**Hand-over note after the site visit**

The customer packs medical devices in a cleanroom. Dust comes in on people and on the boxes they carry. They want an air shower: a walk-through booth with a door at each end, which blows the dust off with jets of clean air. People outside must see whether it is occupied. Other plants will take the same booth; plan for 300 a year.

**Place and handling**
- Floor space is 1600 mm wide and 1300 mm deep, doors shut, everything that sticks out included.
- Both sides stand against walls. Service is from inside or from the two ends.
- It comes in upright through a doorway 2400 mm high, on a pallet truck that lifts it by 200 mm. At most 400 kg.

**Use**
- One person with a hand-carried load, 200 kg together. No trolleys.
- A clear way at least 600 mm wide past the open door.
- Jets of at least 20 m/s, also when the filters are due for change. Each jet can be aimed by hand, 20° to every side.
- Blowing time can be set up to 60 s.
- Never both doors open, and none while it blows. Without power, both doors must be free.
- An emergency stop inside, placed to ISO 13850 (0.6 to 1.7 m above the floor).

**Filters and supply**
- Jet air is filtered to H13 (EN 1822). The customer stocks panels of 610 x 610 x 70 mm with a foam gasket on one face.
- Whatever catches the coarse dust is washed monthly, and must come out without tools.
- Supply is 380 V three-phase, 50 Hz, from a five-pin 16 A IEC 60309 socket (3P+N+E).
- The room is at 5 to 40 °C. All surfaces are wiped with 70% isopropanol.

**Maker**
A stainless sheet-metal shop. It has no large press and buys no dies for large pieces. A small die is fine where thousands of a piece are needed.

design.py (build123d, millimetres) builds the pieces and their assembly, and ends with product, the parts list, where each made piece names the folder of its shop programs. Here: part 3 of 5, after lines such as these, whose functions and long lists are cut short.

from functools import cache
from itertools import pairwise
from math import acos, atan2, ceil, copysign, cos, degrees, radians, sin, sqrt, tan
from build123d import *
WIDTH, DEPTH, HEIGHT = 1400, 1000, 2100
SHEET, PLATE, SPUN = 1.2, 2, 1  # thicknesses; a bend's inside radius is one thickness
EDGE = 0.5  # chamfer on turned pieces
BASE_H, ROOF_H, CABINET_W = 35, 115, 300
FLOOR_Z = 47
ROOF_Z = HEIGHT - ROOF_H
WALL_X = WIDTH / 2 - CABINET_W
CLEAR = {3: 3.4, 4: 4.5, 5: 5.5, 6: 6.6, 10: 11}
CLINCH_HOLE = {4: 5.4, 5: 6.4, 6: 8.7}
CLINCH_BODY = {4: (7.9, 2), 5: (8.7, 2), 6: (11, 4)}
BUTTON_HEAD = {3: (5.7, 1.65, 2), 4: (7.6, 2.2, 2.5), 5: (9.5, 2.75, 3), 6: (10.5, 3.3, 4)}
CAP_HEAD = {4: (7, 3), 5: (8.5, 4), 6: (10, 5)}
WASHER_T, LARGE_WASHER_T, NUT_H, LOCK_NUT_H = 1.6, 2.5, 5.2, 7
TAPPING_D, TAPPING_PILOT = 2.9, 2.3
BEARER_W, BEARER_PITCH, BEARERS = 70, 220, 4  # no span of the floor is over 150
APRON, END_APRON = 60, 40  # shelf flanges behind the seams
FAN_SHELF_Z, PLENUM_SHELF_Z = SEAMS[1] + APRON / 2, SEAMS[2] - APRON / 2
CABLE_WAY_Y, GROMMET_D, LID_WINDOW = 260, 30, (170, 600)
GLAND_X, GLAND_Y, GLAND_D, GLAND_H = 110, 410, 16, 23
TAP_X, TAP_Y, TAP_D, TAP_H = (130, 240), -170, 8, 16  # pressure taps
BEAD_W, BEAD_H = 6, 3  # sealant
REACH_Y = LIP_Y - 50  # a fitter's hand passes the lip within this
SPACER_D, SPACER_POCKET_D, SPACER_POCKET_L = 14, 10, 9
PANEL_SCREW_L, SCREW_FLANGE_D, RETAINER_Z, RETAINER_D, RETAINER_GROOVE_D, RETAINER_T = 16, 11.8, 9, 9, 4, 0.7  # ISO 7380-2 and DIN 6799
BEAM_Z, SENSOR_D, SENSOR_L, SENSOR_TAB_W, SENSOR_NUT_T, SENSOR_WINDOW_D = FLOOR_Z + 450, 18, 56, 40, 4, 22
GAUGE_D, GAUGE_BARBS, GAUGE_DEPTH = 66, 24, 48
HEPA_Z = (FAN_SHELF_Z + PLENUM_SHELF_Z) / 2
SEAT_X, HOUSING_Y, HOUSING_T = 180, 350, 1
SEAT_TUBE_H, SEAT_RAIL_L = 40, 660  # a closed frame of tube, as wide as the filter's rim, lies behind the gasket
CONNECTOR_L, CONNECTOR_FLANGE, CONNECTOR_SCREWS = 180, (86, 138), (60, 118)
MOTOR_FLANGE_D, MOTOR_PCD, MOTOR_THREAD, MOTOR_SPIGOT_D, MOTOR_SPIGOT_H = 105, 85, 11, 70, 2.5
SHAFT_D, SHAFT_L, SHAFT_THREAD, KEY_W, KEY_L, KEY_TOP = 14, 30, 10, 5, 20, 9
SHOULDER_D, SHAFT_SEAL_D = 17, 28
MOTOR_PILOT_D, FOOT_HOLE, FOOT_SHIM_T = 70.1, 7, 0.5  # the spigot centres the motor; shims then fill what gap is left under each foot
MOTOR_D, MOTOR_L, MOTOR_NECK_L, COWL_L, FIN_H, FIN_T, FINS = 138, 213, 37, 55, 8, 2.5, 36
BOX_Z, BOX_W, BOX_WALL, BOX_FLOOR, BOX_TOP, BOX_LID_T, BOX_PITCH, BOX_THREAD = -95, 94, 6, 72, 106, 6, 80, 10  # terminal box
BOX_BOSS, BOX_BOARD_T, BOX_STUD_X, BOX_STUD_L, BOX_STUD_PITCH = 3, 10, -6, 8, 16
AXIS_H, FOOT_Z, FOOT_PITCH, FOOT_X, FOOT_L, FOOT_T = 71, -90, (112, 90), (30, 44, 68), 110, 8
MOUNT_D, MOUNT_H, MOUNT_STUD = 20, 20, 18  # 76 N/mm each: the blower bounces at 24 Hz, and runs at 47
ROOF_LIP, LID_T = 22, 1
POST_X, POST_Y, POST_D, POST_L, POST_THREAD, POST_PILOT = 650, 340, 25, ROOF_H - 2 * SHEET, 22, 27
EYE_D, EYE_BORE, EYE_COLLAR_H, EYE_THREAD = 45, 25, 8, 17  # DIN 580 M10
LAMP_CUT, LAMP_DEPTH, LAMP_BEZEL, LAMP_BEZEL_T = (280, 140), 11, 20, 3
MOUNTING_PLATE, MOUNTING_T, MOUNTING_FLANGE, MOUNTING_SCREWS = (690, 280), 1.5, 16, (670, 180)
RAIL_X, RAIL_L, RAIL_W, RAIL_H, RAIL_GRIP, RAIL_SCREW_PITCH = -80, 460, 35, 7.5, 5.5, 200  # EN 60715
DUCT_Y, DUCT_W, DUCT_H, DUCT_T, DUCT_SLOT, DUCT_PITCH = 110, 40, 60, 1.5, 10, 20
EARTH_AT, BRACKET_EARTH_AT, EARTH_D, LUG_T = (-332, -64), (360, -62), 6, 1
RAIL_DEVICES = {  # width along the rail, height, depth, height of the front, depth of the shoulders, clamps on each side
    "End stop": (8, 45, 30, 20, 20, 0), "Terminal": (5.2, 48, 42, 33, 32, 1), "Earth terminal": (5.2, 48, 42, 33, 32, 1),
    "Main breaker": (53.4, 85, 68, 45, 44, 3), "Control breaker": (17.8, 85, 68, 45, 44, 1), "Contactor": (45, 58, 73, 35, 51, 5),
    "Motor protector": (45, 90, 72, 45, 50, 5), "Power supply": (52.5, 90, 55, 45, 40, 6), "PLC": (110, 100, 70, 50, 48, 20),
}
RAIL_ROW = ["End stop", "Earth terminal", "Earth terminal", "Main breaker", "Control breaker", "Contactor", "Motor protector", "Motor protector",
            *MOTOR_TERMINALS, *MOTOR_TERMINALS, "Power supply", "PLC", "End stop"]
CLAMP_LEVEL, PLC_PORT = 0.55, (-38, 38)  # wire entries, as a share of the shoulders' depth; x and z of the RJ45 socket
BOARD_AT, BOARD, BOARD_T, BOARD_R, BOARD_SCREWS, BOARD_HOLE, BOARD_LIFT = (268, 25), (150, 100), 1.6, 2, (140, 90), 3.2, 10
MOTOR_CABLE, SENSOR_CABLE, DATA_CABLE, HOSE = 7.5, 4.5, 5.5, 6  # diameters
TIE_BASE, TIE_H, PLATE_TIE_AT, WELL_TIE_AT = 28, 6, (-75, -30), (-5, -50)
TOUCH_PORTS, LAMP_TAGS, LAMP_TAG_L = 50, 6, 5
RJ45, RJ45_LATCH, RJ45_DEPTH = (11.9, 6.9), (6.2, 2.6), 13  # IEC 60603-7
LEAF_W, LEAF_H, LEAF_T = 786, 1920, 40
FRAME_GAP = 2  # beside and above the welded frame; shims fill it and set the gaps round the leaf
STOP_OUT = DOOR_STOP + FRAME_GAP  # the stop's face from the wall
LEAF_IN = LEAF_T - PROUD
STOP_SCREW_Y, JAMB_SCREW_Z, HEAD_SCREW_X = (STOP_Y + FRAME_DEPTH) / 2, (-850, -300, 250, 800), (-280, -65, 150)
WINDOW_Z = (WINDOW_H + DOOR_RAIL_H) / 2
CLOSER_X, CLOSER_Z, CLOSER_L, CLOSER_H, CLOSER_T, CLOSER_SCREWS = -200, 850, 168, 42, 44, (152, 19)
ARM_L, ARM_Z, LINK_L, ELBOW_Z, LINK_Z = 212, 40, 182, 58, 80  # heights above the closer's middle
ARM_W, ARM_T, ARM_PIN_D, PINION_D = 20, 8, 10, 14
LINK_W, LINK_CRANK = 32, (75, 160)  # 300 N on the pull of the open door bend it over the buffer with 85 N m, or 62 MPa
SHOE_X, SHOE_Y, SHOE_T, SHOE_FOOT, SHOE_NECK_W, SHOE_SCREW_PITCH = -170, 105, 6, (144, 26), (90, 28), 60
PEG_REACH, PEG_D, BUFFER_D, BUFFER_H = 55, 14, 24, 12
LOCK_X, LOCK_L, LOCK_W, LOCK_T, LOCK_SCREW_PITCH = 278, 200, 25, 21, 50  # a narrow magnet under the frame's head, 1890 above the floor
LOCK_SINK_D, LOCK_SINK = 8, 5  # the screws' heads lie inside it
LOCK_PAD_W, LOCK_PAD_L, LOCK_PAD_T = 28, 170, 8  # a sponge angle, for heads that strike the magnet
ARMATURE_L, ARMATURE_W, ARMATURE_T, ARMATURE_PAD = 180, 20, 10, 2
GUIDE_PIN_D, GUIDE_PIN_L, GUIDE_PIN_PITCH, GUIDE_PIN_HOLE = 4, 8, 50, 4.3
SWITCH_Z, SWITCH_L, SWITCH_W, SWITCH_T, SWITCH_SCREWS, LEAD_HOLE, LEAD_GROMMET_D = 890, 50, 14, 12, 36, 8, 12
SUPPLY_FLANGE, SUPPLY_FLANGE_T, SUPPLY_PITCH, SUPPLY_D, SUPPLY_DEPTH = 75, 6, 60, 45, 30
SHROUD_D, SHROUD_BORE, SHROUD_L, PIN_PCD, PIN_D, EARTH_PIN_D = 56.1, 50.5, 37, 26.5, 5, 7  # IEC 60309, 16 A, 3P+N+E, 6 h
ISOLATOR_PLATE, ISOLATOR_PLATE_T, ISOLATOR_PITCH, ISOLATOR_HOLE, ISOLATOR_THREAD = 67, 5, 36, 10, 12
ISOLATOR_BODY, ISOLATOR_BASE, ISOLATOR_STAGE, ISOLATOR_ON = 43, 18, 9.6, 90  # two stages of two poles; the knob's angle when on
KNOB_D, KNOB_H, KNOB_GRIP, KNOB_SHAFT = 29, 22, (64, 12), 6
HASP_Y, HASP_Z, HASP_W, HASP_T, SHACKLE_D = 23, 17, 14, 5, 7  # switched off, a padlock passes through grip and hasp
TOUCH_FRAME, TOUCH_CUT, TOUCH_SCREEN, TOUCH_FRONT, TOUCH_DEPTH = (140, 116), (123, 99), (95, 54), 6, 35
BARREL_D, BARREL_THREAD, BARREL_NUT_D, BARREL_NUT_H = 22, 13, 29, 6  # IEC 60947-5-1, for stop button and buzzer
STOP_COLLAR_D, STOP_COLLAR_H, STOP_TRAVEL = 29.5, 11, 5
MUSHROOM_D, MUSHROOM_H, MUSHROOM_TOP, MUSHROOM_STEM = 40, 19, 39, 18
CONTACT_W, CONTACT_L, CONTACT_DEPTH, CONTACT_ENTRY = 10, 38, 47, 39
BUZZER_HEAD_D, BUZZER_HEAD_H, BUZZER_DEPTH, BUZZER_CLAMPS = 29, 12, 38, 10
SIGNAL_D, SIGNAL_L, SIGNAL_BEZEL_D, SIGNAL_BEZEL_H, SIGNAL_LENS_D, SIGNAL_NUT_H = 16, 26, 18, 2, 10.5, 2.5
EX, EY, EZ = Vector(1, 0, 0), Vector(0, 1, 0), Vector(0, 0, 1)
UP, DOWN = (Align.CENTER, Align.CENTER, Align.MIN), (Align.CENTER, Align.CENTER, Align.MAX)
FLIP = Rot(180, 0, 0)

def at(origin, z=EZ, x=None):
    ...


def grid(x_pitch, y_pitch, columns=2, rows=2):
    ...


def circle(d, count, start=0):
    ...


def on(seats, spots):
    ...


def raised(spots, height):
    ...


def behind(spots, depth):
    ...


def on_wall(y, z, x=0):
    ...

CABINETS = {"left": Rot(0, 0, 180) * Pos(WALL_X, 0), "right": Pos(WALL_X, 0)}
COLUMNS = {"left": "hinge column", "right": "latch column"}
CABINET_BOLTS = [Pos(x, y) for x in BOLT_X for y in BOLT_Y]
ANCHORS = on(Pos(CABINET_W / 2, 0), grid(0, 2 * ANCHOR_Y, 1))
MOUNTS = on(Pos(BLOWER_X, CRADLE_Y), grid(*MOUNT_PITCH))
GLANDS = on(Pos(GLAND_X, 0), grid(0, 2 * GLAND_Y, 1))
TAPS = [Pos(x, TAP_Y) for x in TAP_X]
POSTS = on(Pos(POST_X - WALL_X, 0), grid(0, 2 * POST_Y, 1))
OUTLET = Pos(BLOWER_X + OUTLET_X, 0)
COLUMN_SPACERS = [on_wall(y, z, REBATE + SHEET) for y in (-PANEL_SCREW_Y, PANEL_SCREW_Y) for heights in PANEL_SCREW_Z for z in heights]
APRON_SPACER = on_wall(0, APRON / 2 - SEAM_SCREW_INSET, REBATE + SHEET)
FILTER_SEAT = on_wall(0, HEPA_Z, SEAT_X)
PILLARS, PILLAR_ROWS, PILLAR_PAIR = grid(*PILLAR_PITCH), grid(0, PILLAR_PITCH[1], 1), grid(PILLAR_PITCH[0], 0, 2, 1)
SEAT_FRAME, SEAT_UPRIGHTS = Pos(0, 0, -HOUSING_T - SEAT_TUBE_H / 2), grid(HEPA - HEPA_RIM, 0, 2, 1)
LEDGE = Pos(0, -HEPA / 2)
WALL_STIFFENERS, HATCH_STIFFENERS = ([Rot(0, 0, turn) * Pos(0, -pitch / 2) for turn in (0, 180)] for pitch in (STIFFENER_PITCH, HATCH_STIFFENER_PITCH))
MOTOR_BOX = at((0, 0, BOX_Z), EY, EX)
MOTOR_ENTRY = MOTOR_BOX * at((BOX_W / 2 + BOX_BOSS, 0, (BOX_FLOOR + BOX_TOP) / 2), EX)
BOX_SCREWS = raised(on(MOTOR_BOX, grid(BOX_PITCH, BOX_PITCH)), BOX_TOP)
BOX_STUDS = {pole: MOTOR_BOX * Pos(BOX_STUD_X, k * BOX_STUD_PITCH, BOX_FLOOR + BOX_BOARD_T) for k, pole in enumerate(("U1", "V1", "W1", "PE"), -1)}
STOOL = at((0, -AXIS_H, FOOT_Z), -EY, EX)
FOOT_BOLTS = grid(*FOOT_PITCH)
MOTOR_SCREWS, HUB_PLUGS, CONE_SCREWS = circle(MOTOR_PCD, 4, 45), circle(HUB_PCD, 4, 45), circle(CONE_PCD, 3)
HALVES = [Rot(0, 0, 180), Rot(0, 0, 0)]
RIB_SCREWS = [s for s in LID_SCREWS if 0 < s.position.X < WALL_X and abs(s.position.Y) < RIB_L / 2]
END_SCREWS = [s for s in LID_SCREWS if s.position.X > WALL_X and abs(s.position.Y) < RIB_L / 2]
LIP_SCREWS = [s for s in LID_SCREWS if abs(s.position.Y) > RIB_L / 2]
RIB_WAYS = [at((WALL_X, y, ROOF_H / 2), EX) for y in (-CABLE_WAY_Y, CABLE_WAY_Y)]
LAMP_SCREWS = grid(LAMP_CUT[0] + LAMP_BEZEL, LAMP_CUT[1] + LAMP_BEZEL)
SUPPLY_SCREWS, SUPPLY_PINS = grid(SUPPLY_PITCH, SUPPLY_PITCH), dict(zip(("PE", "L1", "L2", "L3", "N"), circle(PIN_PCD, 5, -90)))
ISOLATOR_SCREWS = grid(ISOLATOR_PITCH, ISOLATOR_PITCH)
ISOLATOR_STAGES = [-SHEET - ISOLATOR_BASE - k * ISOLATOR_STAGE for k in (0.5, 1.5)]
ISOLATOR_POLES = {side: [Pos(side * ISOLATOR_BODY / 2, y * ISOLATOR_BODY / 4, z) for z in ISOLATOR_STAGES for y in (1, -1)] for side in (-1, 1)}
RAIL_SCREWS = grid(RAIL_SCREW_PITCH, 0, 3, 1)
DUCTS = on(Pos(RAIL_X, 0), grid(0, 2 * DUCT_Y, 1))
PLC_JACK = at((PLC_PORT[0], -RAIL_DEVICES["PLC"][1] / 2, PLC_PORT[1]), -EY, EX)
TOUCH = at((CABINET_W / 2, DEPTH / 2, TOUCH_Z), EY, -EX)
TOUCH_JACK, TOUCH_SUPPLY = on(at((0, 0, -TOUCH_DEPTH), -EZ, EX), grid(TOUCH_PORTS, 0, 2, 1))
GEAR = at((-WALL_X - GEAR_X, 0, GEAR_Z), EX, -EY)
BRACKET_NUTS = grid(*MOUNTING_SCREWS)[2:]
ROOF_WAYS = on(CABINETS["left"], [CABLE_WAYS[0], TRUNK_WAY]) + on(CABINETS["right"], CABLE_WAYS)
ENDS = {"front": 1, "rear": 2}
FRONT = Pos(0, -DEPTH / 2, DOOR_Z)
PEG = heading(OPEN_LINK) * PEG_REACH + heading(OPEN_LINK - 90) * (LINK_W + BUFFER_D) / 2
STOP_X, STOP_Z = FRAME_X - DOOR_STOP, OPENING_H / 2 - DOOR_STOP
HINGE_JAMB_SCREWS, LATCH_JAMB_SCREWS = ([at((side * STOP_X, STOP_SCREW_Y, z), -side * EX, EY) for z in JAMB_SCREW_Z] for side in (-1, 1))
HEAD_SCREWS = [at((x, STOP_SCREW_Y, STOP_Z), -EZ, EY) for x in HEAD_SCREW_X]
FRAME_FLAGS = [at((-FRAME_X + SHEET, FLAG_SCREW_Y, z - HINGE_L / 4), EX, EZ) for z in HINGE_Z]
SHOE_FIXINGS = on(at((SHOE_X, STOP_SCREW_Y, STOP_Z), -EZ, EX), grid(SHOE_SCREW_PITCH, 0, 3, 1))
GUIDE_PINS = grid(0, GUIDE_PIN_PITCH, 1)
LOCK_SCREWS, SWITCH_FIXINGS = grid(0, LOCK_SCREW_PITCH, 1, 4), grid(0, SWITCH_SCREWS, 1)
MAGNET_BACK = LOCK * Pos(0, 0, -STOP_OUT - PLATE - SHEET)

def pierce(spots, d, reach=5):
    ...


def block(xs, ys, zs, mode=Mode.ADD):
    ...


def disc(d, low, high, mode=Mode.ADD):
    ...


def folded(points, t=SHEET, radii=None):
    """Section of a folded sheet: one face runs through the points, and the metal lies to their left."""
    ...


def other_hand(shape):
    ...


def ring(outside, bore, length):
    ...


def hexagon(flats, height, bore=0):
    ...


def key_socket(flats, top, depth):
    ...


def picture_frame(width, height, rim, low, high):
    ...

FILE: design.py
def make_closer_link():
    """A solid, cranked forging, as it stops the open door."""
    underside = [(-LINK_W, LINK_Z), (LINK_CRANK[0], LINK_Z), (LINK_CRANK[1], ELBOW_Z), (LINK_L + ARM_W, ELBOW_Z)]
    flank = [(0, LINK_W / 2), (LINK_CRANK[0], LINK_W / 2), (LINK_L, ARM_W / 2)]
    with BuildPart() as link:
        with BuildSketch(Plane.XZ):
            Polygon(*underside, *[(x, z + ARM_T) for x, z in reversed(underside)], align=None)
        extrude(amount=LINK_W, both=True)
        with BuildSketch():
            Polygon(*[(x, -y) for x, y in flank], *flank[::-1], align=None)
            Circle(LINK_W / 2)
            with Locations((LINK_L, 0)):
                Circle(ARM_W / 2)
        extrude(amount=LINK_Z + ARM_T, mode=Mode.INTERSECT)
        pierce([Pos(0, 0, LINK_Z), Pos(LINK_L, 0, ELBOW_Z)], ARM_PIN_D + 0.1, ARM_T)
    return link.part


@cache
def make_front_closer_shoe():
    link, foot = CLOSER_Z + LINK_Z - STOP_Z, STOP_SCREW_Y - SHOE_Y
    root, tip = (width / 2 for width in SHOE_NECK_W)
    with BuildPart() as shoe:
        with BuildSketch() as outline:
            Polygon((-root, foot), (root, foot), (tip, tip), (-tip, tip), align=None)
            with Locations((0, foot)):
                Rectangle(*SHOE_FOOT)
            fillet(outline.vertices(), 6)
        extrude(amount=-SHOE_T)
        disc(ARM_W - 2, link + ARM_T + 0.1, 0)
        disc(ARM_PIN_D, link - 1, 0)
        disc(ARM_W - 2, link - 3, link - 0.1)
        with Locations(PEG):  # carries the buffer that stops the open door
            disc(PEG_D, link, 0)
        pierce(on(Pos(-SHOE_X, -SHOE_Y, -STOP_Z), SHOE_FIXINGS), CLEAR[6], SHOE_T)
    return shoe.part


def make_closer_buffer():
    return ring(BUFFER_D, PEG_D, BUFFER_H)


def make_rear_closer_shoe():
    return other_hand(make_front_closer_shoe())


def make_lock_magnet():
    face = LEAF_IN + ARMATURE_PAD + ARMATURE_T - STOP_SCREW_Y
    with BuildPart() as magnet:
        block((face, face + LOCK_T), (-LOCK_L / 2, LOCK_L / 2), (0, LOCK_W))
        fillet(magnet.edges().filter_by(Axis.X).group_by(Axis.Z)[-1], (LOCK_L - ARMATURE_L) / 2)
        chamfer(magnet.edges().group_by(Axis.X)[0] + magnet.edges().group_by(Axis.X)[-1], 1)
        with Locations(*raised(LOCK_SCREWS, LOCK_W)):
            CounterBoreHole(CLEAR[4] / 2, LOCK_SINK_D / 2, LOCK_SINK)
    return magnet.part


def make_lock_armature():
    with BuildPart() as armature:
        Box(ARMATURE_W, ARMATURE_L, ARMATURE_T, align=DOWN)
        fillet(armature.edges().filter_by(Axis.Z), 3)
        CounterSinkHole(CLEAR[6] / 2, 6.72, ARMATURE_T, 90)
        with Locations(*raised(GUIDE_PINS, -ARMATURE_T)):  # its two pins let it rock on the pad, but not turn
            disc(GUIDE_PIN_D, -GUIDE_PIN_L, 0)
    return armature.part


def make_armature_pad():
    return ring(20, 6.5, ARMATURE_PAD)


def make_lock_pad():
    """Covers the magnet's underside and its side toward the chamber."""
    back = LEAF_IN + ARMATURE_PAD + ARMATURE_T - STOP_SCREW_Y + LOCK_T
    far, low = back + LOCK_PAD_T, LOCK_W + LOCK_PAD_T
    with BuildPart() as pad:
        block((far - LOCK_PAD_W, far), (-LOCK_PAD_L / 2, LOCK_PAD_L / 2), (low - LOCK_PAD_W, low))
        fillet(pad.edges().filter_by(Axis.Y).group_by(Axis.Z)[-1], LOCK_PAD_T / 2)
        block((back - LOCK_T, back), (-LOCK_L / 2, LOCK_L / 2), (0, LOCK_W), Mode.SUBTRACT)
    return pad.part


def make_door_switch():
    with BuildPart() as switch:
        Box(SWITCH_W, SWITCH_L, SWITCH_T, align=UP)
        fillet(switch.edges().filter_by(Axis.Z), 2)
        with Locations(*raised(SWITCH_FIXINGS, SWITCH_T)):
            CounterBoreHole(1.6, 3.2, SWITCH_T / 2)
    return switch.part


def make_switch_magnet():
    return make_door_switch()


# ======== Bought electrical parts
def make_din_rail():
    hat = [(-RAIL_W / 2, RAIL_H - 1), (-13.5, RAIL_H - 1), (-13.5, 0), (13.5, 0), (13.5, RAIL_H - 1), (RAIL_W / 2, RAIL_H - 1)]
    with BuildPart() as rail:
        extrude(Plane.YZ * folded(hat, 1, [0.8] * 4), amount=RAIL_L / 2, both=True)
        pierce(RAIL_SCREWS, CLEAR[4])
    return rail.part


def make_wiring_duct():
    with BuildPart() as duct:
        Box(RAIL_L, DUCT_W, DUCT_H, align=UP)
        with Locations((0, 0, DUCT_H)):
            Box(RAIL_L, DUCT_W - 2 * DUCT_T, DUCT_H - DUCT_T, align=DOWN, mode=Mode.SUBTRACT)
            with GridLocations(DUCT_PITCH, 0, RAIL_L // DUCT_PITCH, 1):
                Box(DUCT_SLOT, DUCT_W, DUCT_H - 8, align=DOWN, mode=Mode.SUBTRACT)
            with Locations((0, 0, -4)), GridLocations(0, DUCT_W, 1, 2):  # grooves for the cover
                Box(RAIL_L, 1.2, 2, mode=Mode.SUBTRACT)
        pierce(RAIL_SCREWS, CLEAR[4])
    return duct.part


def make_duct_cover():
    side = DUCT_W / 2
    half = [(side, 0), (side, -3), (side - 0.5, -3), (side, -5), (side + DUCT_T, -5), (side + DUCT_T, DUCT_T)]
    with BuildPart() as lid:
        with BuildSketch(Plane.YZ):
            Polygon(*half, *[(-y, z) for y, z in reversed(half)], align=None)
        extrude(amount=RAIL_L / 2, both=True)
    return lid.part


def make_tie_mount():
    with BuildPart() as mount:
        with BuildSketch():
            RectangleRounded(TIE_BASE, TIE_BASE, 3)
        extrude(amount=2)
        Box(12, 8, TIE_H, align=UP)
        block((-3, 3), (-4, 4), (2, TIE_H - 2), Mode.SUBTRACT)  # the tie passes under the bridge
    return mount.part


def rail_device(name, lever=False):
    """A case that clips on a 35 mm rail; its back lies on z = 0."""
    width, height, depth, nose, shoulder, poles = RAIL_DEVICES[name]
    with BuildPart() as case:
        Box(width, height, RAIL_GRIP + shoulder, align=UP)
        Box(width, nose, RAIL_GRIP + depth, align=UP)
        with Locations((0, 0, RAIL_GRIP)):
            Box(width, RAIL_W - 3, RAIL_GRIP, align=DOWN, mode=Mode.SUBTRACT)
            Box(width, RAIL_W + 0.2, 1.2, align=DOWN, mode=Mode.SUBTRACT)
            if poles:
                mouth = min(0.7 * width / poles, 7)
                with Locations((0, 0, CLAMP_LEVEL * shoulder)), GridLocations(width / poles, height, poles, 2):  # wire entries
                    Box(mouth, 6, mouth, mode=Mode.SUBTRACT)
                pierce(raised(grid(width / poles, height - mouth - 5, poles), shoulder), mouth, 3)  # terminal screws
            if lever:
                block((3 - width / 2, width / 2 - 3), (-10, -2), (depth, depth + 6))
    return case.part


def make_end_stop():
    return rail_device("End stop")


def make_terminal():
    return rail_device("Terminal")


def make_main_breaker():
    return rail_device("Main breaker", lever=True)


def make_control_breaker():
    return rail_device("Control breaker", lever=True)


def make_contactor():
    return rail_device("Contactor")


def make_motor_protector():
    return rail_device("Motor protector", lever=True)


def make_power_supply():
    return rail_device("Power supply")


def rj45_pocket():
    with BuildPart(mode=Mode.PRIVATE) as pocket:
        with BuildSketch():
            Rectangle(*RJ45)
            with Locations((0, (RJ45[1] + RJ45_LATCH[1]) / 2)):
                Rectangle(*RJ45_LATCH)
        extrude(amount=-RJ45_DEPTH)
    return pocket.part


def make_controller():
    with BuildPart() as plc:
        add(rail_device("PLC"))
        add(PLC_JACK * rj45_pocket(), mode=Mode.SUBTRACT)
    return plc.part


def make_lamp_housing():
    with BuildPart() as housing:
        with BuildSketch():
            RectangleRounded(LAMP_CUT[0] + 2 * LAMP_BEZEL, LAMP_CUT[1] + 2 * LAMP_BEZEL, 6)
            Rectangle(LAMP_CUT[0] - 10, LAMP_CUT[1] - 10, mode=Mode.SUBTRACT)
        extrude(amount=LAMP_BEZEL_T)
        Box(LAMP_CUT[0] - 1, LAMP_CUT[1] - 1, LAMP_DEPTH, align=DOWN)
        pierce(LAMP_SCREWS, CLEAR[4])
    return housing.part


def make_lamp_diffuser():
    with BuildPart() as diffuser:
        Box(LAMP_CUT[0] - 10, LAMP_CUT[1] - 10, LAMP_BEZEL_T - 0.5, align=UP)
    return diffuser.part


def make_isolator_plate():
    with BuildPart() as plate:
        with BuildSketch():
            RectangleRounded(ISOLATOR_PLATE, ISOLATOR_PLATE, 3)
        extrude(amount=ISOLATOR_PLATE_T)
        fillet(plate.edges().group_by(Axis.Z)[-1], 1)
        with Locations((0, 0, ISOLATOR_PLATE_T)):
            CounterBoreHole(KNOB_SHAFT / 2 + 1, KNOB_D / 2 + 0.5, 1.5)
            with Locations(*ISOLATOR_SCREWS):
                CounterBoreHole(CLEAR[4] / 2, 4.1, ISOLATOR_PLATE_T / 2)
            with PolarLocations(ISOLATOR_PLATE / 2 - 4, 2, 90 - ISOLATOR_ON, 2 * ISOLATOR_ON):  # marks for on and off
                Box(5, 1, 0.8, mode=Mode.SUBTRACT)
        with BuildSketch(Plane.YZ.offset(-KNOB_GRIP[1] / 2 - EDGE)), Locations((HASP_Y, HASP_Z)):  # the hasp
            Rectangle(HASP_W, HASP_Z, align=(Align.CENTER, Align.MAX))
            Circle(HASP_W / 2)
            Circle(SHACKLE_D / 2, mode=Mode.SUBTRACT)
        extrude(amount=-HASP_T)
    return plate.part


def make_isolator_body():
    with BuildPart() as body:
        with BuildSketch(Plane.XY.offset(-SHEET)):  # the indexing part
            RectangleRounded(ISOLATOR_BODY, ISOLATOR_BODY, 4)
        extrude(amount=-ISOLATOR_BASE)
        with BuildSketch(Plane.XY.offset(-SHEET)):
            RectangleRounded(ISOLATOR_BODY - 6, ISOLATOR_BODY - 6, 3)
        extrude(amount=-ISOLATOR_BASE - 2 * ISOLATOR_STAGE - 2)
        with BuildSketch(*map(Plane.XY.offset, ISOLATOR_STAGES)):
            RectangleRounded(ISOLATOR_BODY, ISOLATOR_BODY - 3, 2)
        extrude(amount=ISOLATOR_STAGE / 2 - 0.3, both=True)
        with Locations(*ISOLATOR_POLES[-1], *ISOLATOR_POLES[1]):  # wire entries
            Box(9, 8, 7, mode=Mode.SUBTRACT)
        pierce([Pos()], KNOB_SHAFT, 7)
        pierce(raised(ISOLATOR_SCREWS, -SHEET), 4, ISOLATOR_THREAD)
    return body.part


def make_isolator_knob():
    with BuildPart() as knob:
        disc(KNOB_D, ISOLATOR_PLATE_T - 1.3, ISOLATOR_PLATE_T + 3)
        with BuildSketch(Plane.XY.offset(ISOLATOR_PLATE_T + 2)):
            SlotOverall(*KNOB_GRIP, rotation=90)
        extrude(amount=KNOB_H - 2, taper=3)
        fillet(knob.edges().group_by(Axis.Z)[-1], 1)
        with Locations((0, HASP_Y, ISOLATOR_PLATE_T + KNOB_H)):  # pointer
            Box(1.2, 10, 0.8, mode=Mode.SUBTRACT)
        pierce([at((0, HASP_Y, HASP_Z), EX)], SHACKLE_D, KNOB_GRIP[1])
        disc(KNOB_SHAFT - 0.2, -6.5, ISOLATOR_PLATE_T)
    return knob.part


def make_stop_button_body():
    with BuildPart() as body:
        disc(STOP_COLLAR_D, 0, STOP_COLLAR_H)
        fillet(body.edges().group_by(Axis.Z)[-1], 1.2)
        disc(BARREL_D, -BARREL_THREAD, 0)
        disc(MUSHROOM_STEM + 0.3, STOP_COLLAR_H - STOP_TRAVEL - 1, STOP_COLLAR_H, Mode.SUBTRACT)
    return body.part


def make_stop_button_head():
    with BuildPart() as head:
        disc(MUSHROOM_D, MUSHROOM_TOP - MUSHROOM_H, MUSHROOM_TOP)
        fillet(head.edges().group_by(Axis.Z)[-1], MUSHROOM_H / 2)
        fillet(head.edges().group_by(Axis.Z)[0], 1.5)
        disc(MUSHROOM_STEM, STOP_COLLAR_H - 0.8, MUSHROOM_TOP - MUSHROOM_H)
    return head.part


def make_stop_button_contacts():
    with BuildPart() as contacts:
        with BuildSketch(Plane.XY.offset(-BARREL_THREAD)):  # coupling on the barrel's end
            RectangleRounded(STOP_COLLAR_D, STOP_COLLAR_D, 2)
        extrude(amount=-6)
        with Locations((0, 0, -CONTACT_DEPTH)), GridLocations(CONTACT_W, 0, 2, 1):
            Box(CONTACT_W - 0.3, CONTACT_L, CONTACT_DEPTH - BARREL_THREAD - 6, align=UP)
        with Locations((0, 0, -CONTACT_ENTRY)), GridLocations(CONTACT_W, CONTACT_L, 2, 2):  # wire entries
            Box(4.5, 12, 4.5, mode=Mode.SUBTRACT)
        pierce(raised(grid(CONTACT_W, CONTACT_L - 10), -CONTACT_DEPTH), 6.5, 2)  # terminal screws
    return contacts.part


def make_barrel_nut():
    with BuildPart() as nut:
        with BuildSketch(Plane.XY.offset(-PLATE)):
            Circle(BARREL_NUT_D / 2)
            Circle(BARREL_D / 2, mode=Mode.SUBTRACT)
            with PolarLocations(BARREL_NUT_D / 2, 12):
                Circle(1.5, mode=Mode.SUBTRACT)
        extrude(amount=-BARREL_NUT_H)
    return nut.part


def make_buzzer():
    with BuildPart() as buzzer:
        disc(BUZZER_HEAD_D, 0, BUZZER_HEAD_H)
        fillet(buzzer.edges().group_by(Axis.Z)[-1], 2)
        disc(BARREL_D, -BUZZER_DEPTH, 0)
        pierce(raised([Pos(), *circle(12, 6)], BUZZER_HEAD_H), 2.5)  # sound holes
        pierce(raised(grid(BUZZER_CLAMPS, 0, 2, 1), -BUZZER_DEPTH), 4, 3)  # wire entries
    return buzzer.part


def make_signal_lamp():
    with BuildPart() as lamp:
        disc(SIGNAL_BEZEL_D, 0, SIGNAL_BEZEL_H)
        disc(SIGNAL_D, -SIGNAL_L, 0)
        chamfer(lamp.edges().group_by(Axis.Z)[0] + lamp.edges().group_by(Axis.Z)[-1], EDGE)
        with Locations((0, 0, -SIGNAL_L)), GridLocations(LAMP_TAGS, 0, 2, 1):  # solder tags
            Box(0.5, 2.8, LAMP_TAG_L, align=DOWN)
        pierce([Pos()], SIGNAL_LENS_D, SIGNAL_BEZEL_H)
    return lamp.part


def make_signal_lens():
    with BuildPart() as lens:
        disc(SIGNAL_LENS_D - 0.06, -SIGNAL_BEZEL_H, 2 * SIGNAL_BEZEL_H)
        fillet(lens.edges().group_by(Axis.Z)[-1], 1.8)
    return lens.part


def make_signal_nut():
    return hexagon(19, SIGNAL_NUT_H, SIGNAL_D)


def make_touch_panel():
    with BuildPart() as housing:
        with BuildSketch():
            RectangleRounded(*TOUCH_FRAME, 4)
        extrude(amount=TOUCH_FRONT)
        Box(TOUCH_CUT[0] - 1, TOUCH_CUT[1] - 1, TOUCH_DEPTH, align=DOWN)
        with Locations((0, 0, TOUCH_FRONT)):
            Box(*TOUCH_SCREEN, 1.5, align=DOWN, mode=Mode.SUBTRACT)
        with Locations(TOUCH_SUPPLY):
            Box(10.4, 8.4, 8, align=DOWN, mode=Mode.SUBTRACT)  # two-pole pluggable terminal 5.08
        add(TOUCH_JACK * rj45_pocket(), mode=Mode.SUBTRACT)
    return housing.part


def make_touch_screen():
    with BuildPart() as screen, Locations((0, 0, TOUCH_FRONT - 1.5)):
        Box(TOUCH_SCREEN[0] - 0.2, TOUCH_SCREEN[1] - 0.2, 1.2, align=UP)
    return screen.part


def make_touch_panel_clamp():
    return picture_frame(TOUCH_CUT[0] + 11, TOUCH_CUT[1] + 11, 6, -SHEET - 6, -SHEET)


def make_gauge_case():
    with BuildPart() as case:
        disc(GAUGE_D + 8, 0, 8)
        fillet(case.edges().group_by(Axis.Z)[-1], 2)
        disc(GAUGE_D, -36, 0)
        disc(GAUGE_D - 2, 3, 8, Mode.SUBTRACT)
        disc(5, 3, 6)
        with Locations(Rot(0, 0, 210)):  # the hand
            block((0, 24), (-0.6, 0.6), (5, 6))
        with GridLocations(GAUGE_BARBS, 0, 2, 1):  # hose barbs
            disc(4, -GAUGE_DEPTH, -36)
    return case.part


def make_gauge_dial():
    with BuildPart() as dial:
        disc(GAUGE_D - 2, 3, 4)
        Hole(2.5)
        with Locations((0, 0, 4)), PolarLocations(27, 11, -30, 264):
            Box(5, 0.8, 0.6, mode=Mode.SUBTRACT)
    return dial.part


def make_gauge_window():
    with BuildPart() as window:
        disc(GAUGE_D - 2, 6.5, 8)
    return window.part


def make_gauge_nut():
    return ring(GAUGE_D + 10, GAUGE_D, 6)


def make_pressure_tap():
    with BuildPart() as tap:
        add(hexagon(12, 4))
        disc(TAP_D, -8, 0)
        disc(4, 4, TAP_H)
        Hole(1.2)
    return tap.part


def make_tap_nut():
    return hexagon(13, 4, TAP_D)


def make_tap_cap():
    with BuildPart() as cap:
        disc(7, 5, 18)
        fillet(cap.edges().group_by(Axis.Z)[-1], 2)
        disc(3.8, 5, 16, Mode.SUBTRACT)
    return cap.part


def make_beam_sensor():
    with BuildPart() as sensor:
        disc(SENSOR_D, -50, 0)
        chamfer(sensor.edges().filter_by(GeomType.CIRCLE), 0.8)
        disc(SENSOR_D - 5, -0.5, 0, Mode.SUBTRACT)  # lens
        disc(7, -SENSOR_L, -50)
    return sensor.part


def make_sensor_nut():
    return hexagon(24, SENSOR_NUT_T, SENSOR_D)


def gland(thread, flats, height, cable):
    with BuildPart() as body:
        disc(flats - 1, 0, height)
        fillet(body.edges().group_by(Axis.Z)[-1], 3.5)
        with Locations((0, 0, 0), (0, 0, 8)):
            add(hexagon(flats, 6))
        disc(thread, -8, 0)
        Hole(cable / 2)
    return body.part


def make_motor_gland():
    return gland(GLAND_D, 19, GLAND_H, MOTOR_CABLE)


def make_sensor_gland():
    return gland(GLAND_D, 19, GLAND_H, SENSOR_CABLE)


def make_gland_nut():
    return hexagon(22, 5, GLAND_D)


def make_supply_inlet():
    mouth = SUPPLY_FLANGE_T + SHROUD_L
    with BuildPart() as inlet:
        with BuildSketch():
            RectangleRounded(SUPPLY_FLANGE, SUPPLY_FLANGE, (SUPPLY_FLANGE - SUPPLY_PITCH) / 2)
        extrude(amount=SUPPLY_FLANGE_T)
        disc(SHROUD_D, 0, mouth)
        chamfer(inlet.edges().group_by(Axis.Z)[-1], 1)
        with Locations((0, -SHROUD_D / 2)):  # the key
            disc(6, 0, mouth - 8)
        disc(SHROUD_BORE, SUPPLY_FLANGE_T, mouth, Mode.SUBTRACT)
        disc(SUPPLY_D, -SUPPLY_DEPTH, 0)
        for pole, spot in SUPPLY_PINS.items():
            with Locations(spot):
                disc(EARTH_PIN_D if pole == "PE" else PIN_D, 0, mouth - 1)
                disc(4, -SUPPLY_DEPTH, 3 - SUPPLY_DEPTH, Mode.SUBTRACT)  # wire entry
        chamfer(inlet.edges().filter_by_position(Axis.Z, mouth - 1.1, mouth - 0.9).filter_by(lambda edge: edge.radius < EARTH_PIN_D), 1)
        pierce(SUPPLY_SCREWS, CLEAR[4], SUPPLY_FLANGE_T)
    return inlet.part


def grommet(hole, bore):
    with BuildPart() as part:
        disc(hole + 5, 0, 2)
        fillet(part.edges().group_by(Axis.Z)[-1], 0.8)
        disc(hole, -SHEET, 0)
        with Locations((0, 0, -SHEET)):  # the lip that snaps through has a lead-in, and stands out a third of the wall
            Cone(hole / 2 - EDGE, hole / 2 + (hole - bore) / 6, 3, align=DOWN)
        Hole(bore / 2)
    return part.part


def make_grommet():
    return grommet(GROMMET_D, GROMMET_D - 6)


def make_lead_grommet():
    return grommet(LEAD_GROMMET_D, LEAD_HOLE)

# ======== Bought motor and mounts
def make_motor_housing():
    with BuildPart() as housing:
        with BuildSketch(Plane.XY.offset(-MOTOR_NECK_L)):
            Circle(MOTOR_D / 2 - FIN_H)
            with PolarLocations(MOTOR_D / 2 - FIN_H, FINS):
                Rectangle(2 * FIN_H, FIN_T)
        extrude(amount=MOTOR_NECK_L + COWL_L - MOTOR_L)
        disc(MOTOR_D - FIN_H, -MOTOR_NECK_L - 10, -MOTOR_NECK_L)  # front shield
        for side in (-1, 1):  # feet
            (root, web, toe), along = (side * x for x in FOOT_X), (FOOT_Z - FOOT_L / 2, FOOT_Z + FOOT_L / 2)
            block((web, toe), (-AXIS_H, -abs(web)), along, Mode.SUBTRACT)
            block((root, web), (-AXIS_H, 0), along)
            block((root, toe), (-AXIS_H, FOOT_T - AXIS_H), along)
        pierce(on(STOOL, FOOT_BOLTS), FOOT_HOLE, FOOT_T)
        disc(MOTOR_FLANGE_D, -MOTOR_NECK_L, 0)
        disc(MOTOR_SPIGOT_D, 0, MOTOR_SPIGOT_H)
        pierce(MOTOR_SCREWS, 6, MOTOR_THREAD)
        disc(SHAFT_SEAL_D, -1, MOTOR_SPIGOT_H, Mode.SUBTRACT)
        pierce([Pos()], SHOULDER_D + 0.2, MOTOR_L)
        with BuildSketch(Plane(MOTOR_BOX).offset(BOX_TOP)):
            RectangleRounded(BOX_W, BOX_W, BOX_WALL)
        extrude(amount=MOTOR_FLANGE_D / 2 - BOX_TOP)
        with BuildSketch(Plane(MOTOR_BOX).offset(BOX_TOP)):
            Rectangle(BOX_W - 2 * BOX_WALL, BOX_W - 2 * BOX_WALL)
            with GridLocations(BOX_PITCH, BOX_PITCH, 2, 2):
                Circle(BOX_WALL, mode=Mode.SUBTRACT)
        extrude(amount=BOX_FLOOR - BOX_TOP, mode=Mode.SUBTRACT)
        pierce(BOX_SCREWS, 4, BOX_THREAD)
        with Locations(MOTOR_ENTRY):
            disc(GLAND_D + 8, -BOX_BOSS, 0)
            disc(GLAND_D, -BOX_BOSS - BOX_WALL, 0, Mode.SUBTRACT)
        with Locations(BOX_STUDS["V1"] * Pos(-BOX_STUD_PITCH / 2, 0)):  # terminal board
            Box(2 * BOX_STUD_PITCH, 3 * BOX_STUD_PITCH, BOX_BOARD_T, align=DOWN)
        with Locations(BOX_STUDS["V1"] * Pos(-BOX_STUD_PITCH, 0)):  # its back row is bridged in star, for 400 V
            Box(9, 2 * BOX_STUD_PITCH + 9, LUG_T, align=UP)
            with GridLocations(0, BOX_STUD_PITCH, 1, 3):
                add(hexagon(7, 4))
                disc(4, 0, BOX_STUD_L)
        with Locations(BOX_STUDS["PE"]):
            disc(10, -BOX_BOARD_T, 0)
        with Locations(*BOX_STUDS.values()):
            disc(4, 0, BOX_STUD_L)
    return housing.part


def make_motor_box_lid():
    with BuildPart() as lid:
        with BuildSketch():
            RectangleRounded(BOX_W, BOX_W, BOX_WALL)
        extrude(amount=BOX_LID_T)
        fillet(lid.edges().group_by(Axis.Z)[-1], 2)
        pierce(grid(BOX_PITCH, BOX_PITCH), CLEAR[4], BOX_LID_T)
    return lid.part


def make_motor_cowl():
    with BuildPart() as cowl:
        disc(MOTOR_D, -MOTOR_L, COWL_L - MOTOR_L)
        fillet(cowl.edges().group_by(Axis.Z)[0], 7)
        disc(MOTOR_D - FIN_H, 3 - MOTOR_L, 0, Mode.SUBTRACT)
        with BuildSketch(Plane.XY.offset(-MOTOR_L)):  # air grille
            for r in range(52, 12, -8):
                Circle(r)
                Circle(r - 5, mode=Mode.SUBTRACT)
            with PolarLocations(0, 3):
                Rectangle(MOTOR_D, 5, mode=Mode.SUBTRACT)
        extrude(amount=4, mode=Mode.SUBTRACT)
    return cowl.part


def make_motor_shaft():
    with BuildPart() as shaft:
        disc(SHOULDER_D, COWL_L / 4 - MOTOR_L, 0)
        disc(SHAFT_D, 0, SHAFT_L)
        chamfer(shaft.edges().group_by(Axis.Z)[-1], EDGE)
        block((-KEY_W / 2, KEY_W / 2), (0, KEY_TOP), ((SHAFT_L - KEY_L) / 2, (SHAFT_L + KEY_L) / 2))
        pierce([Pos(0, 0, SHAFT_L)], 5, SHAFT_THREAD)
        with Locations((0, 0, COWL_L / 2 - MOTOR_L)):  # cooling fan
            Cylinder(SHAFT_D, 22)
            with PolarLocations(30, 7):
                Box(40, 3, 22)
    return shaft.part


def make_mount_foot():
    with BuildPart() as foot:
        disc(MOUNT_D - 0.6, 0, PLATE)
        disc(6, -MOUNT_STUD, 0)
        chamfer(foot.edges().group_by(Axis.Z)[0], EDGE)
    return foot.part


def make_mount_rubber():
    with BuildPart() as rubber:
        disc(MOUNT_D, PLATE, MOUNT_H - PLATE)
    return rubber.part


def make_mount_top():
    with BuildPart() as top:
        mirror(make_mount_foot(), about=Plane.XY.offset(MOUNT_H / 2))
    return top.part


# ======== Standard fasteners
def make_button_screw(d, length):
    head, height, key = BUTTON_HEAD[d]
    with BuildPart() as screw:
        with BuildSketch(Plane.XZ):
            with BuildLine():
                Polyline((0.2 * head, height), (0, height), (0, -length), (d / 2, -length), (d / 2, 0), (head / 2, 0), (head / 2, 0.15 * height))
                RadiusArc((head / 2, 0.15 * height), (0.2 * head, height), -0.6 * head)
            make_face()
        revolve(axis=Axis.Z)
        key_socket(key, height, 0.6 * height)
    return screw.part


def make_cap_screw(d, length):
    head, key = CAP_HEAD[d]
    with BuildPart() as screw:
        disc(head, 0, d)
        disc(d, -length, 0)
        key_socket(key, d, 0.55 * d)
    return screw.part


def make_sunk_screw(d, length):
    with BuildPart() as screw:
        Cone(d / 2, 1.12 * d, 0.62 * d, align=DOWN)
        disc(d, -length, 0)
        key_socket(BUTTON_HEAD[d][2], 0, 0.44 * d)
    return screw.part


def make_hex_bolt(d, length, flats, head):
    with BuildPart() as bolt:
        add(hexagon(flats, head))
        disc(d, -length, 0)
    return bolt.part


def make_set_screw(d, length):
    with BuildPart() as screw:
        disc(d, -length, 0)
        chamfer(screw.edges().group_by(Axis.Z)[0], 0.15 * d)
        key_socket(d / 2, 0, 0.4 * d)
    return screw.part


def make_tapping_screw():
    with BuildPart() as screw:
        disc(5.5, 0, 2.4)
        fillet(screw.edges().group_by(Axis.Z)[-1], 1)
        disc(TAPPING_D, -9.5, 0)
        chamfer(screw.edges().group_by(Axis.Z)[0], 1.1)
        with Locations((0, 0, 2.4)), PolarLocations(0, 2, 0, 180):
            Box(3, 0.6, 2.6, mode=Mode.SUBTRACT)
    return screw.part


def make_flange_screw(length):
    with BuildPart() as screw:
        add(make_button_screw(5, length))
        disc(SCREW_FLANGE_D, 0, 1)
    return screw.part


def make_thumb_screw():
    """Undone, it stands out on its retainer as a grip for the panel."""
    with BuildPart() as screw:
        disc(20, 7.5, 11.5)
        chamfer(screw.edges().filter_by(GeomType.CIRCLE), 0.6)
        disc(SPACER_D, 0, 7.5)
        disc(5, -PANEL_SCREW_L, 0)
        with Locations(Pos(0, 0, -RETAINER_Z) * FLIP):
            add(ring(RETAINER_D, RETAINER_GROOVE_D, RETAINER_T + 0.05), mode=Mode.SUBTRACT)
    return screw.part


def make_retainer():
    with BuildPart() as clip:
        add(ring(RETAINER_D, RETAINER_GROOVE_D, RETAINER_T))
        block((0, RETAINER_D), (-1.7, 1.7), (0, RETAINER_T), Mode.SUBTRACT)
    return clip.part


def make_eye_bolt():
    with BuildPart() as bolt:
        disc(10, -EYE_THREAD, 0)
        chamfer(bolt.edges().group_by(Axis.Z)[0], 1)
        disc(POST_D, 0, EYE_COLLAR_H / 2)
        with Locations((0, 0, EYE_COLLAR_H / 2)):  # the collar rises as a cone into the ring
            Cone(POST_D / 2 - EDGE, 3, EYE_COLLAR_H / 2, align=UP)
        with Locations(at((0, 0, EYE_D / 2), EY, EX)):
            Torus((EYE_D + EYE_BORE) / 4, (EYE_D - EYE_BORE) / 4)
    return bolt.part


def make_stud(d, length):
    with BuildPart() as stud:
        disc(d, 0, length)
    return stud.part


def make_clinch_nut(d):
    with BuildPart() as nut:
        disc(CLINCH_BODY[d][0], 0, CLINCH_BODY[d][1])
        disc(CLINCH_HOLE[d], -0.9, 0)
        Hole(d / 2)
    return nut.part


def make_lock_nut():
    with BuildPart() as nut:
        add(hexagon(10, NUT_H))
        disc(9.4, NUT_H, LOCK_NUT_H)
        chamfer(nut.edges().group_by(Axis.Z)[-1], 0.7)
        Hole(3)
    return nut.part


# ======== Where each copy stands, how it gets there and what holds it
PLACES, JOINS, BODIES, JOINTS, STOPS, LOOPS, DRIVES = {}, [], {"booth": []}, [], [], [], []


def xyz(vector):
    return [round(v, 4) + 0.0 for v in vector]


def toward(place, way=EZ):
    return xyz((place * Pos(way)).position - place.position)


def enter(piece, place):
    PLACES.setdefault(piece, []).append(place)
    return f"{piece}-{len(PLACES[piece])}"


def join(copies, others, how):
    JOINS.extend([copy, other, how] for copy in copies for other in others)


def into_chamber(start):
    """The rest of the way from inside a cabinet: past the column's lip, and through the wall."""
    return [EY * (min(max(start.Y, -REACH_Y), REACH_Y) - start.Y), EX * copysign(CABINET_W + 100, -start.X)]


def out_of_roof(start):
    """The rest of the way from under the roof's lip."""
    return [EY * copysign(2 * ROOF_LIP, -start.Y), EZ * ROOF_H]


def out_of_corner(start):
    """The rest of the way from beside the filter housing or the switchgear."""
    return [EX * (copysign(WALL_X + GLAND_X, start.X) - start.X), *into_chamber(start)]


def under_the_apron(start):
    """The rest of the way from under a cabinet's lid."""
    return [EX * copysign(CABINET_W / 3, -start.X), -EZ * END_APRON, *into_chamber(start)]


def through_window(start):
    """The rest of the way from behind a door that is not glazed yet."""
    return [EY * copysign(100, -start.Y), -EZ * WINDOW_Z, EY * copysign(DEPTH / 2, start.Y)]


def off_the_wall(start):
    """The rest of the way from a wall or the ceiling of the chamber."""
    return [Vector(copysign(100, -start.X), 0, -50)]


def out_of_leaf(start):
    """The rest of the way from a window's edge."""
    return [EY * copysign(LEAF_T, start.Y)]


INSIDE = {"travel": APRON + 20, "then": into_chamber}
PAST_FRAMES = STOP_OUT + SWITCH_T + 50


def way_out(place, way, travel, then):
    side = toward(place, way)
    if then is None:
        return {"from": side, "travel": travel}
    first = Vector(side) * travel
    return {"path": [xyz(move) for move in (first, *then(place.position + first)) if move.length > 1]}


def put(steps, piece, places, way=EZ, travel=30, then=None, **held):
    """Fits copies of a piece, each from the given way in its own axes. Further keywords name joins: weld=[copies]."""
    copies, batches = [], {}
    for place in places if isinstance(places, list) else [places]:
        copies.append(enter(piece, place))
        moves = way_out(place, way, travel, then)
        batches.setdefault(str(moves), {"put": [], **moves})["put"].append(copies[-1])
    steps += batches.values()
    for how, others in held.items():
        join(copies, others, how)
    return copies


def put_unit(steps, pieces, place, way=EZ, travel=30, then=None, bonded=False):
    """Fits the parts of one bought unit together."""
    copies = [enter(piece, place) for piece in pieces]
    steps.append({"put": copies, **way_out(place, way, travel, then)})
    if bonded:
        join(copies[1:], copies[:1], "glue")  # the unit's maker pots, vulcanises, crimps or clips them
    return copies


def put_group(steps, name, group, place, *moves, **more):
    """Builds a group aside and brings it in; the moves lead from its place outward."""
    steps += [{"group": name, "steps": group}, {"put": [f"@{name}"], "path": [toward(place, move) for move in moves], **more}]


def pour(steps, piece, places, sealed):
    beads = [enter(piece, place) for place in places]
    steps.append({"put": beads, "in_place": "poured"})
    join(beads, sealed, "glue")


def clinch(steps, d, spots, depth, sheet, then=None):
    return put(steps, f"Clinch nut M{d}", behind(spots, depth), travel=8, then=then, press=sheet)


def put_clinched(steps, piece, place, nuts, way=EZ, travel=30, spacers=(), **held):
    """Presses nuts (thread, spots, depth behind the spots) and panel spacers into a sheet, and then fits it."""
    pressing = []
    sheet = put(pressing, piece, place, **held)
    for d, spots, depth in nuts:
        clinch(pressing, d, spots, depth, sheet)
    put(pressing, "Panel spacer", list(spacers), press=sheet)
    put_group(steps, sheet[0].lower(), pressing, place, way * travel)
    return sheet


def members(steps):
    return [copy for step in steps for copy in (members(step["steps"]) if "group" in step else step["put"]) if not copy.startswith("@")]


def handed(end, spots):
    """Spots as they are for the front door, or their mirror images for the rear door."""
    side = 1 if end == "front" else -1
    return [at(*(Vector(v.X, side * v.Y, v.Z) for v in (plane.origin, plane.z_dir, plane.x_dir))) for plane in map(Plane, spots)]


def door_places(end, spots):
    return handed(end, on(FRONT, spots if isinstance(spots, list) else [spots]))


def fit_base(order):
    steps = []
    floor = put(steps, "Floor", Pos(0, 0, FLOOR_Z))
    put(steps, "Floor bearer", grid(0, BEARER_PITCH, 1, BEARERS), -EZ, 60, weld=floor)
    for cabinet in CABINETS.values():
        top = cabinet * Pos(0, 0, BASE_H)
        plinth = put_clinched(steps, "Plinth", top, [(6, on(top, CABINET_BOLTS + MOUNTS), SHEET)], EX, weld=floor)
        put(steps, "Anchor sleeve", on(cabinet, ANCHORS), -EZ, 50, weld=plinth)
    put_group(order, "base", steps, Pos(), EZ * 100)


def bolt_down(steps, spots, **way):
    put(steps, "Washer M6", spots, **way)
    put(steps, "Hex bolt M6x12", raised(spots, WASHER_T), **way)


def fit_cabinet(order, side):
    cabinet, steps = CABINETS[side], []
    floor_seat, plenum_seat = cabinet * Pos(0, 0, BASE_H), cabinet * Pos(0, 0, PLENUM_SHELF_Z)
    fan_seat, lid_seat = cabinet * Pos(0, 0, FAN_SHELF_Z) * FLIP, cabinet * Pos(0, 0, ROOF_Z) * FLIP
    wall = put(steps, "Outer wall", cabinet * on_wall(0, (BASE_H + ROOF_Z) / 2, CABINET_W))
    put(steps, "Wall stiffener", on(cabinet * on_wall(0, HEPA_Z, CABINET_W - SHEET), WALL_STIFFENERS), weld=wall)  # spot welds
    housing_steps, lid_steps = [], []
    housing = put(housing_steps, "Filter housing", cabinet * FILTER_SEAT)
    rails = put(housing_steps, "Seat rail", on(cabinet * FILTER_SEAT * SEAT_FRAME, PILLAR_ROWS), -EZ, SEAT_X, weld=housing)  # stitch welds, clamped to a flat table
    put(housing_steps, "Seat upright", on(cabinet * FILTER_SEAT * SEAT_FRAME, SEAT_UPRIGHTS), -EZ, SEAT_X, weld=housing + rails)
    for row, rail in zip(PILLAR_ROWS, rails):  # welded tight all round, at shoulder and tip
        put(housing_steps, "Clamp pillar", on(cabinet * FILTER_SEAT * row, PILLAR_PAIR), travel=2 * SEAT_TUBE_H, weld=[*housing, rail])
    put(housing_steps, "Filter ledge", cabinet * FILTER_SEAT * LEDGE, weld=housing)  # spot welds
    put_group(steps, f"{side} filter housing", housing_steps, cabinet, -EX * 50)
    join(housing, wall, "weld")
    columns = {}
    for end, sign in (("front", -1), ("rear", 1)):
        spacers = [spot for spot in on(cabinet, COLUMN_SPACERS) if spot.position.Y * sign > 0]
        nuts = [(5, door_places(end, HINGE_JAMB_SCREWS if side == "left" else LATCH_JAMB_SCREWS), STOP_OUT + SHEET)]
        columns[end] = put_clinched(steps, f"{end.title()} {COLUMNS[side]}", cabinet, nuts, Vector(toward(cabinet, EY * sign)), 200, spacers, weld=wall)
    shell = wall + columns["front"] + columns["rear"]
    outlet_nuts = (5, on(fan_seat * OUTLET, grid(*CONNECTOR_SCREWS)), 0)
    fan_shelf = put_clinched(steps, "Fan shelf", fan_seat, [outlet_nuts], EZ, FAN_SHELF_Z, [fan_seat * APRON_SPACER], weld=shell + housing)  # stitch welds
    plenum_shelf = put_clinched(steps, "Plenum shelf", plenum_seat, [], EZ, HEIGHT - PLENUM_SHELF_Z, [plenum_seat * APRON_SPACER], weld=shell + housing)
    if side == "left":
        for end in columns:  # plug welds
            put(steps, "Hinge backing", door_places(end, raised(FRAME_FLAGS, -2 * SHEET - FRAME_GAP)), -EZ, then=into_chamber, weld=columns[end])
        for seat in on(GEAR * Pos(0, 0, -MOUNTING_T), HALVES):
            bracket_steps = []
            bracket = put(bracket_steps, "Plate bracket", seat, weld=wall)  # spot welds
            clinch(bracket_steps, 5, on(seat, BRACKET_NUTS), SHEET, bracket)
            if bracket == ["Plate bracket-1"]:
                put(bracket_steps, "Earth stud", seat * Pos(*BRACKET_EARTH_AT, -SHEET), -EZ, 60, press=bracket)
            put_group(steps, bracket[0].lower(), bracket_steps, cabinet, EZ * (HEIGHT - PLENUM_SHELF_Z))
    put(steps, "Cabinet floor", floor_seat, -EZ, 60, weld=shell)
    lid = put(lid_steps, "Cabinet lid", lid_seat, weld=shell)
    clinch(lid_steps, 6, on(lid_seat * FLIP, CABINET_BOLTS), SHEET, lid)
    put(lid_steps, "Lifting channel", raised(on(lid_seat, grid(0, 2 * POST_Y, 1)), SHEET), weld=lid)
    put_group(steps, f"{side} cabinet lid", lid_steps, lid_seat, -EZ * 60)
    for seat, sealed in ((fan_seat, fan_shelf), (plenum_seat, plenum_shelf)):
        pour(steps, "Sealant bead", on(seat * Pos(0, 0, -BEAD_H / 2), [Pos(), FLIP]), sealed)
    pour(steps, "Housing sealant", [cabinet * FILTER_SEAT], housing)
    for z, facing in ((FAN_SHELF_Z - SHEET, FLIP), (PLENUM_SHELF_Z + SHEET, Pos())):
        spots = sorted((spot * facing for spot in on(cabinet * Pos(0, 0, z), GLANDS)), key=lambda spot: spot.position.Y)  # 24 V in front, mains behind
        put(steps, "Sensor gland", spots[0], **INSIDE)
        put(steps, "Motor gland", spots[1], **INSIDE)
        put(steps, "Gland nut", behind(spots, SHEET), **INSIDE)
    spots = raised(on(plenum_seat, TAPS), SHEET)
    taps = put(steps, "Pressure tap", spots, **INSIDE)
    put(steps, "Tap nut", behind(spots, SHEET), travel=PLENUM_SHELF_Z - HEPA_Z, then=into_chamber)
    if side == "left":
        for spot, tap in zip(spots, taps):
            put(steps, "Tap cap", spot, press=[tap], **INSIDE)
    else:
        touch, _ = put_unit(steps, ["Touch panel", "Touch screen"], cabinet * TOUCH, travel=50, bonded=True)
        put(steps, "Touch panel clamp", cabinet * TOUCH, -EZ, 50, lambda start: [EZ * APRON, *into_chamber(start)], clamp=[touch])
    put_group(order, f"{side} cabinet", steps, cabinet, EZ * 100)
    bolt_down(order, raised(on(floor_seat, CABINET_BOLTS), SHEET), **INSIDE)
    pour(order, "Floor joint", [cabinet], ["Floor-1"])


def fit_switchgear(order, top):
    steps = []
    plate = put(steps, "Mounting plate", top)
    rail = top * Pos(RAIL_X, 0)
    clinch(steps, 4, on([rail, *on(top, DUCTS)], RAIL_SCREWS), MOUNTING_T, plate)
    board_screws = on(top * Pos(*BOARD_AT, -MOUNTING_T), grid(*BOARD_SCREWS))
    put(steps, "Standoff M3", board_screws, -EZ, press=plate)
    put(steps, "Earth stud", top * Pos(*EARTH_AT, -MOUNTING_T), -EZ, press=plate)
    din_rail = put(steps, "DIN rail", rail)
    put(steps, "Button screw M4x8", raised(on(rail, RAIL_SCREWS), 1))
    x, row = -sum(RAIL_DEVICES[name][0] for name in RAIL_ROW) / 2, []
    for name in RAIL_ROW:
        put(row, name, rail * Pos(x + RAIL_DEVICES[name][0] / 2, 0, RAIL_H - RAIL_GRIP), -EX, RAIL_L)
        x += RAIL_DEVICES[name][0]
    steps += reversed(row)
    join(["End stop-1", "End stop-2"], din_rail, "clamp")
    put(steps, "Wiring duct", on(top, DUCTS), travel=100)
    put(steps, "Button screw M4x8", raised(on(on(top, DUCTS), RAIL_SCREWS), DUCT_T), travel=80)
    put(steps, "Relay board", top * Pos(*BOARD_AT, BOARD_LIFT - MOUNTING_T))
    put(steps, "Button screw M3x6", raised(board_screws, BOARD_LIFT + BOARD_T))
    put_group(order, "switchgear", steps, top, EZ * CABINET_W)
    put(order, "Button screw M5x10", on(top, grid(*MOUNTING_SCREWS)), travel=CABINET_W)


def fit_roof(order):
    roof, steps = Pos(0, 0, ROOF_Z), []
    tops = on(roof, list(CABINETS.values()))
    pan_copy = put(steps, "Roof pan", roof)
    clinch(steps, 4, on(roof, LIP_SCREWS), 2 * SHEET, pan_copy, out_of_roof)
    clinch(steps, 4, on(roof * FLIP, LAMP_SCREWS), SHEET, pan_copy)
    clinch(steps, 5, door_places("front", HEAD_SCREWS) + door_places("rear", HEAD_SCREWS), STOP_OUT + PLATE + SHEET, pan_copy)
    backings = [spot for end in ENDS for spot in door_places(end, MAGNET_BACK)]
    put(steps, "Magnet backing", backings, -EZ, then=out_of_roof, weld=pan_copy)  # stitch welds
    for half in on(roof, HALVES):
        put_clinched(steps, "Roof end", half, [(4, on(half, END_SCREWS), 2 * SHEET)], EX, weld=pan_copy)
        put_clinched(steps, "Roof rib", half, [(4, on(half, RIB_SCREWS), 2 * SHEET)], EZ, 130, weld=pan_copy)  # spot welds
    for k, half in enumerate(on(roof, HALVES), 1):
        put(steps, "Grommet", on(half, RIB_WAYS), snap=[f"Roof rib-{k}"])
    put(steps, "Grommet", raised(on(roof, ROOF_WAYS), SHEET), snap=pan_copy)
    put_group(order, "roof", steps, roof, EZ * 100)
    bolt_down(order, raised(on(tops, CABINET_BOLTS), SHEET))
    put(order, "Lifting post", raised(on(tops, POSTS), SHEET), travel=130)
    put(order, "Large washer M10", behind(on(tops, POSTS), SHEET + PLATE), travel=END_APRON, then=under_the_apron)
    put(order, "Hex bolt M10x20", behind(on(tops, POSTS), SHEET + PLATE + LARGE_WASHER_T), travel=END_APRON, then=under_the_apron)
    put_unit(order, ["Lamp housing", "Lamp diffuser"], roof * FLIP, bonded=True)
    put(order, "Button screw M4x8", raised(on(roof * FLIP, LAMP_SCREWS), LAMP_BEZEL_T))
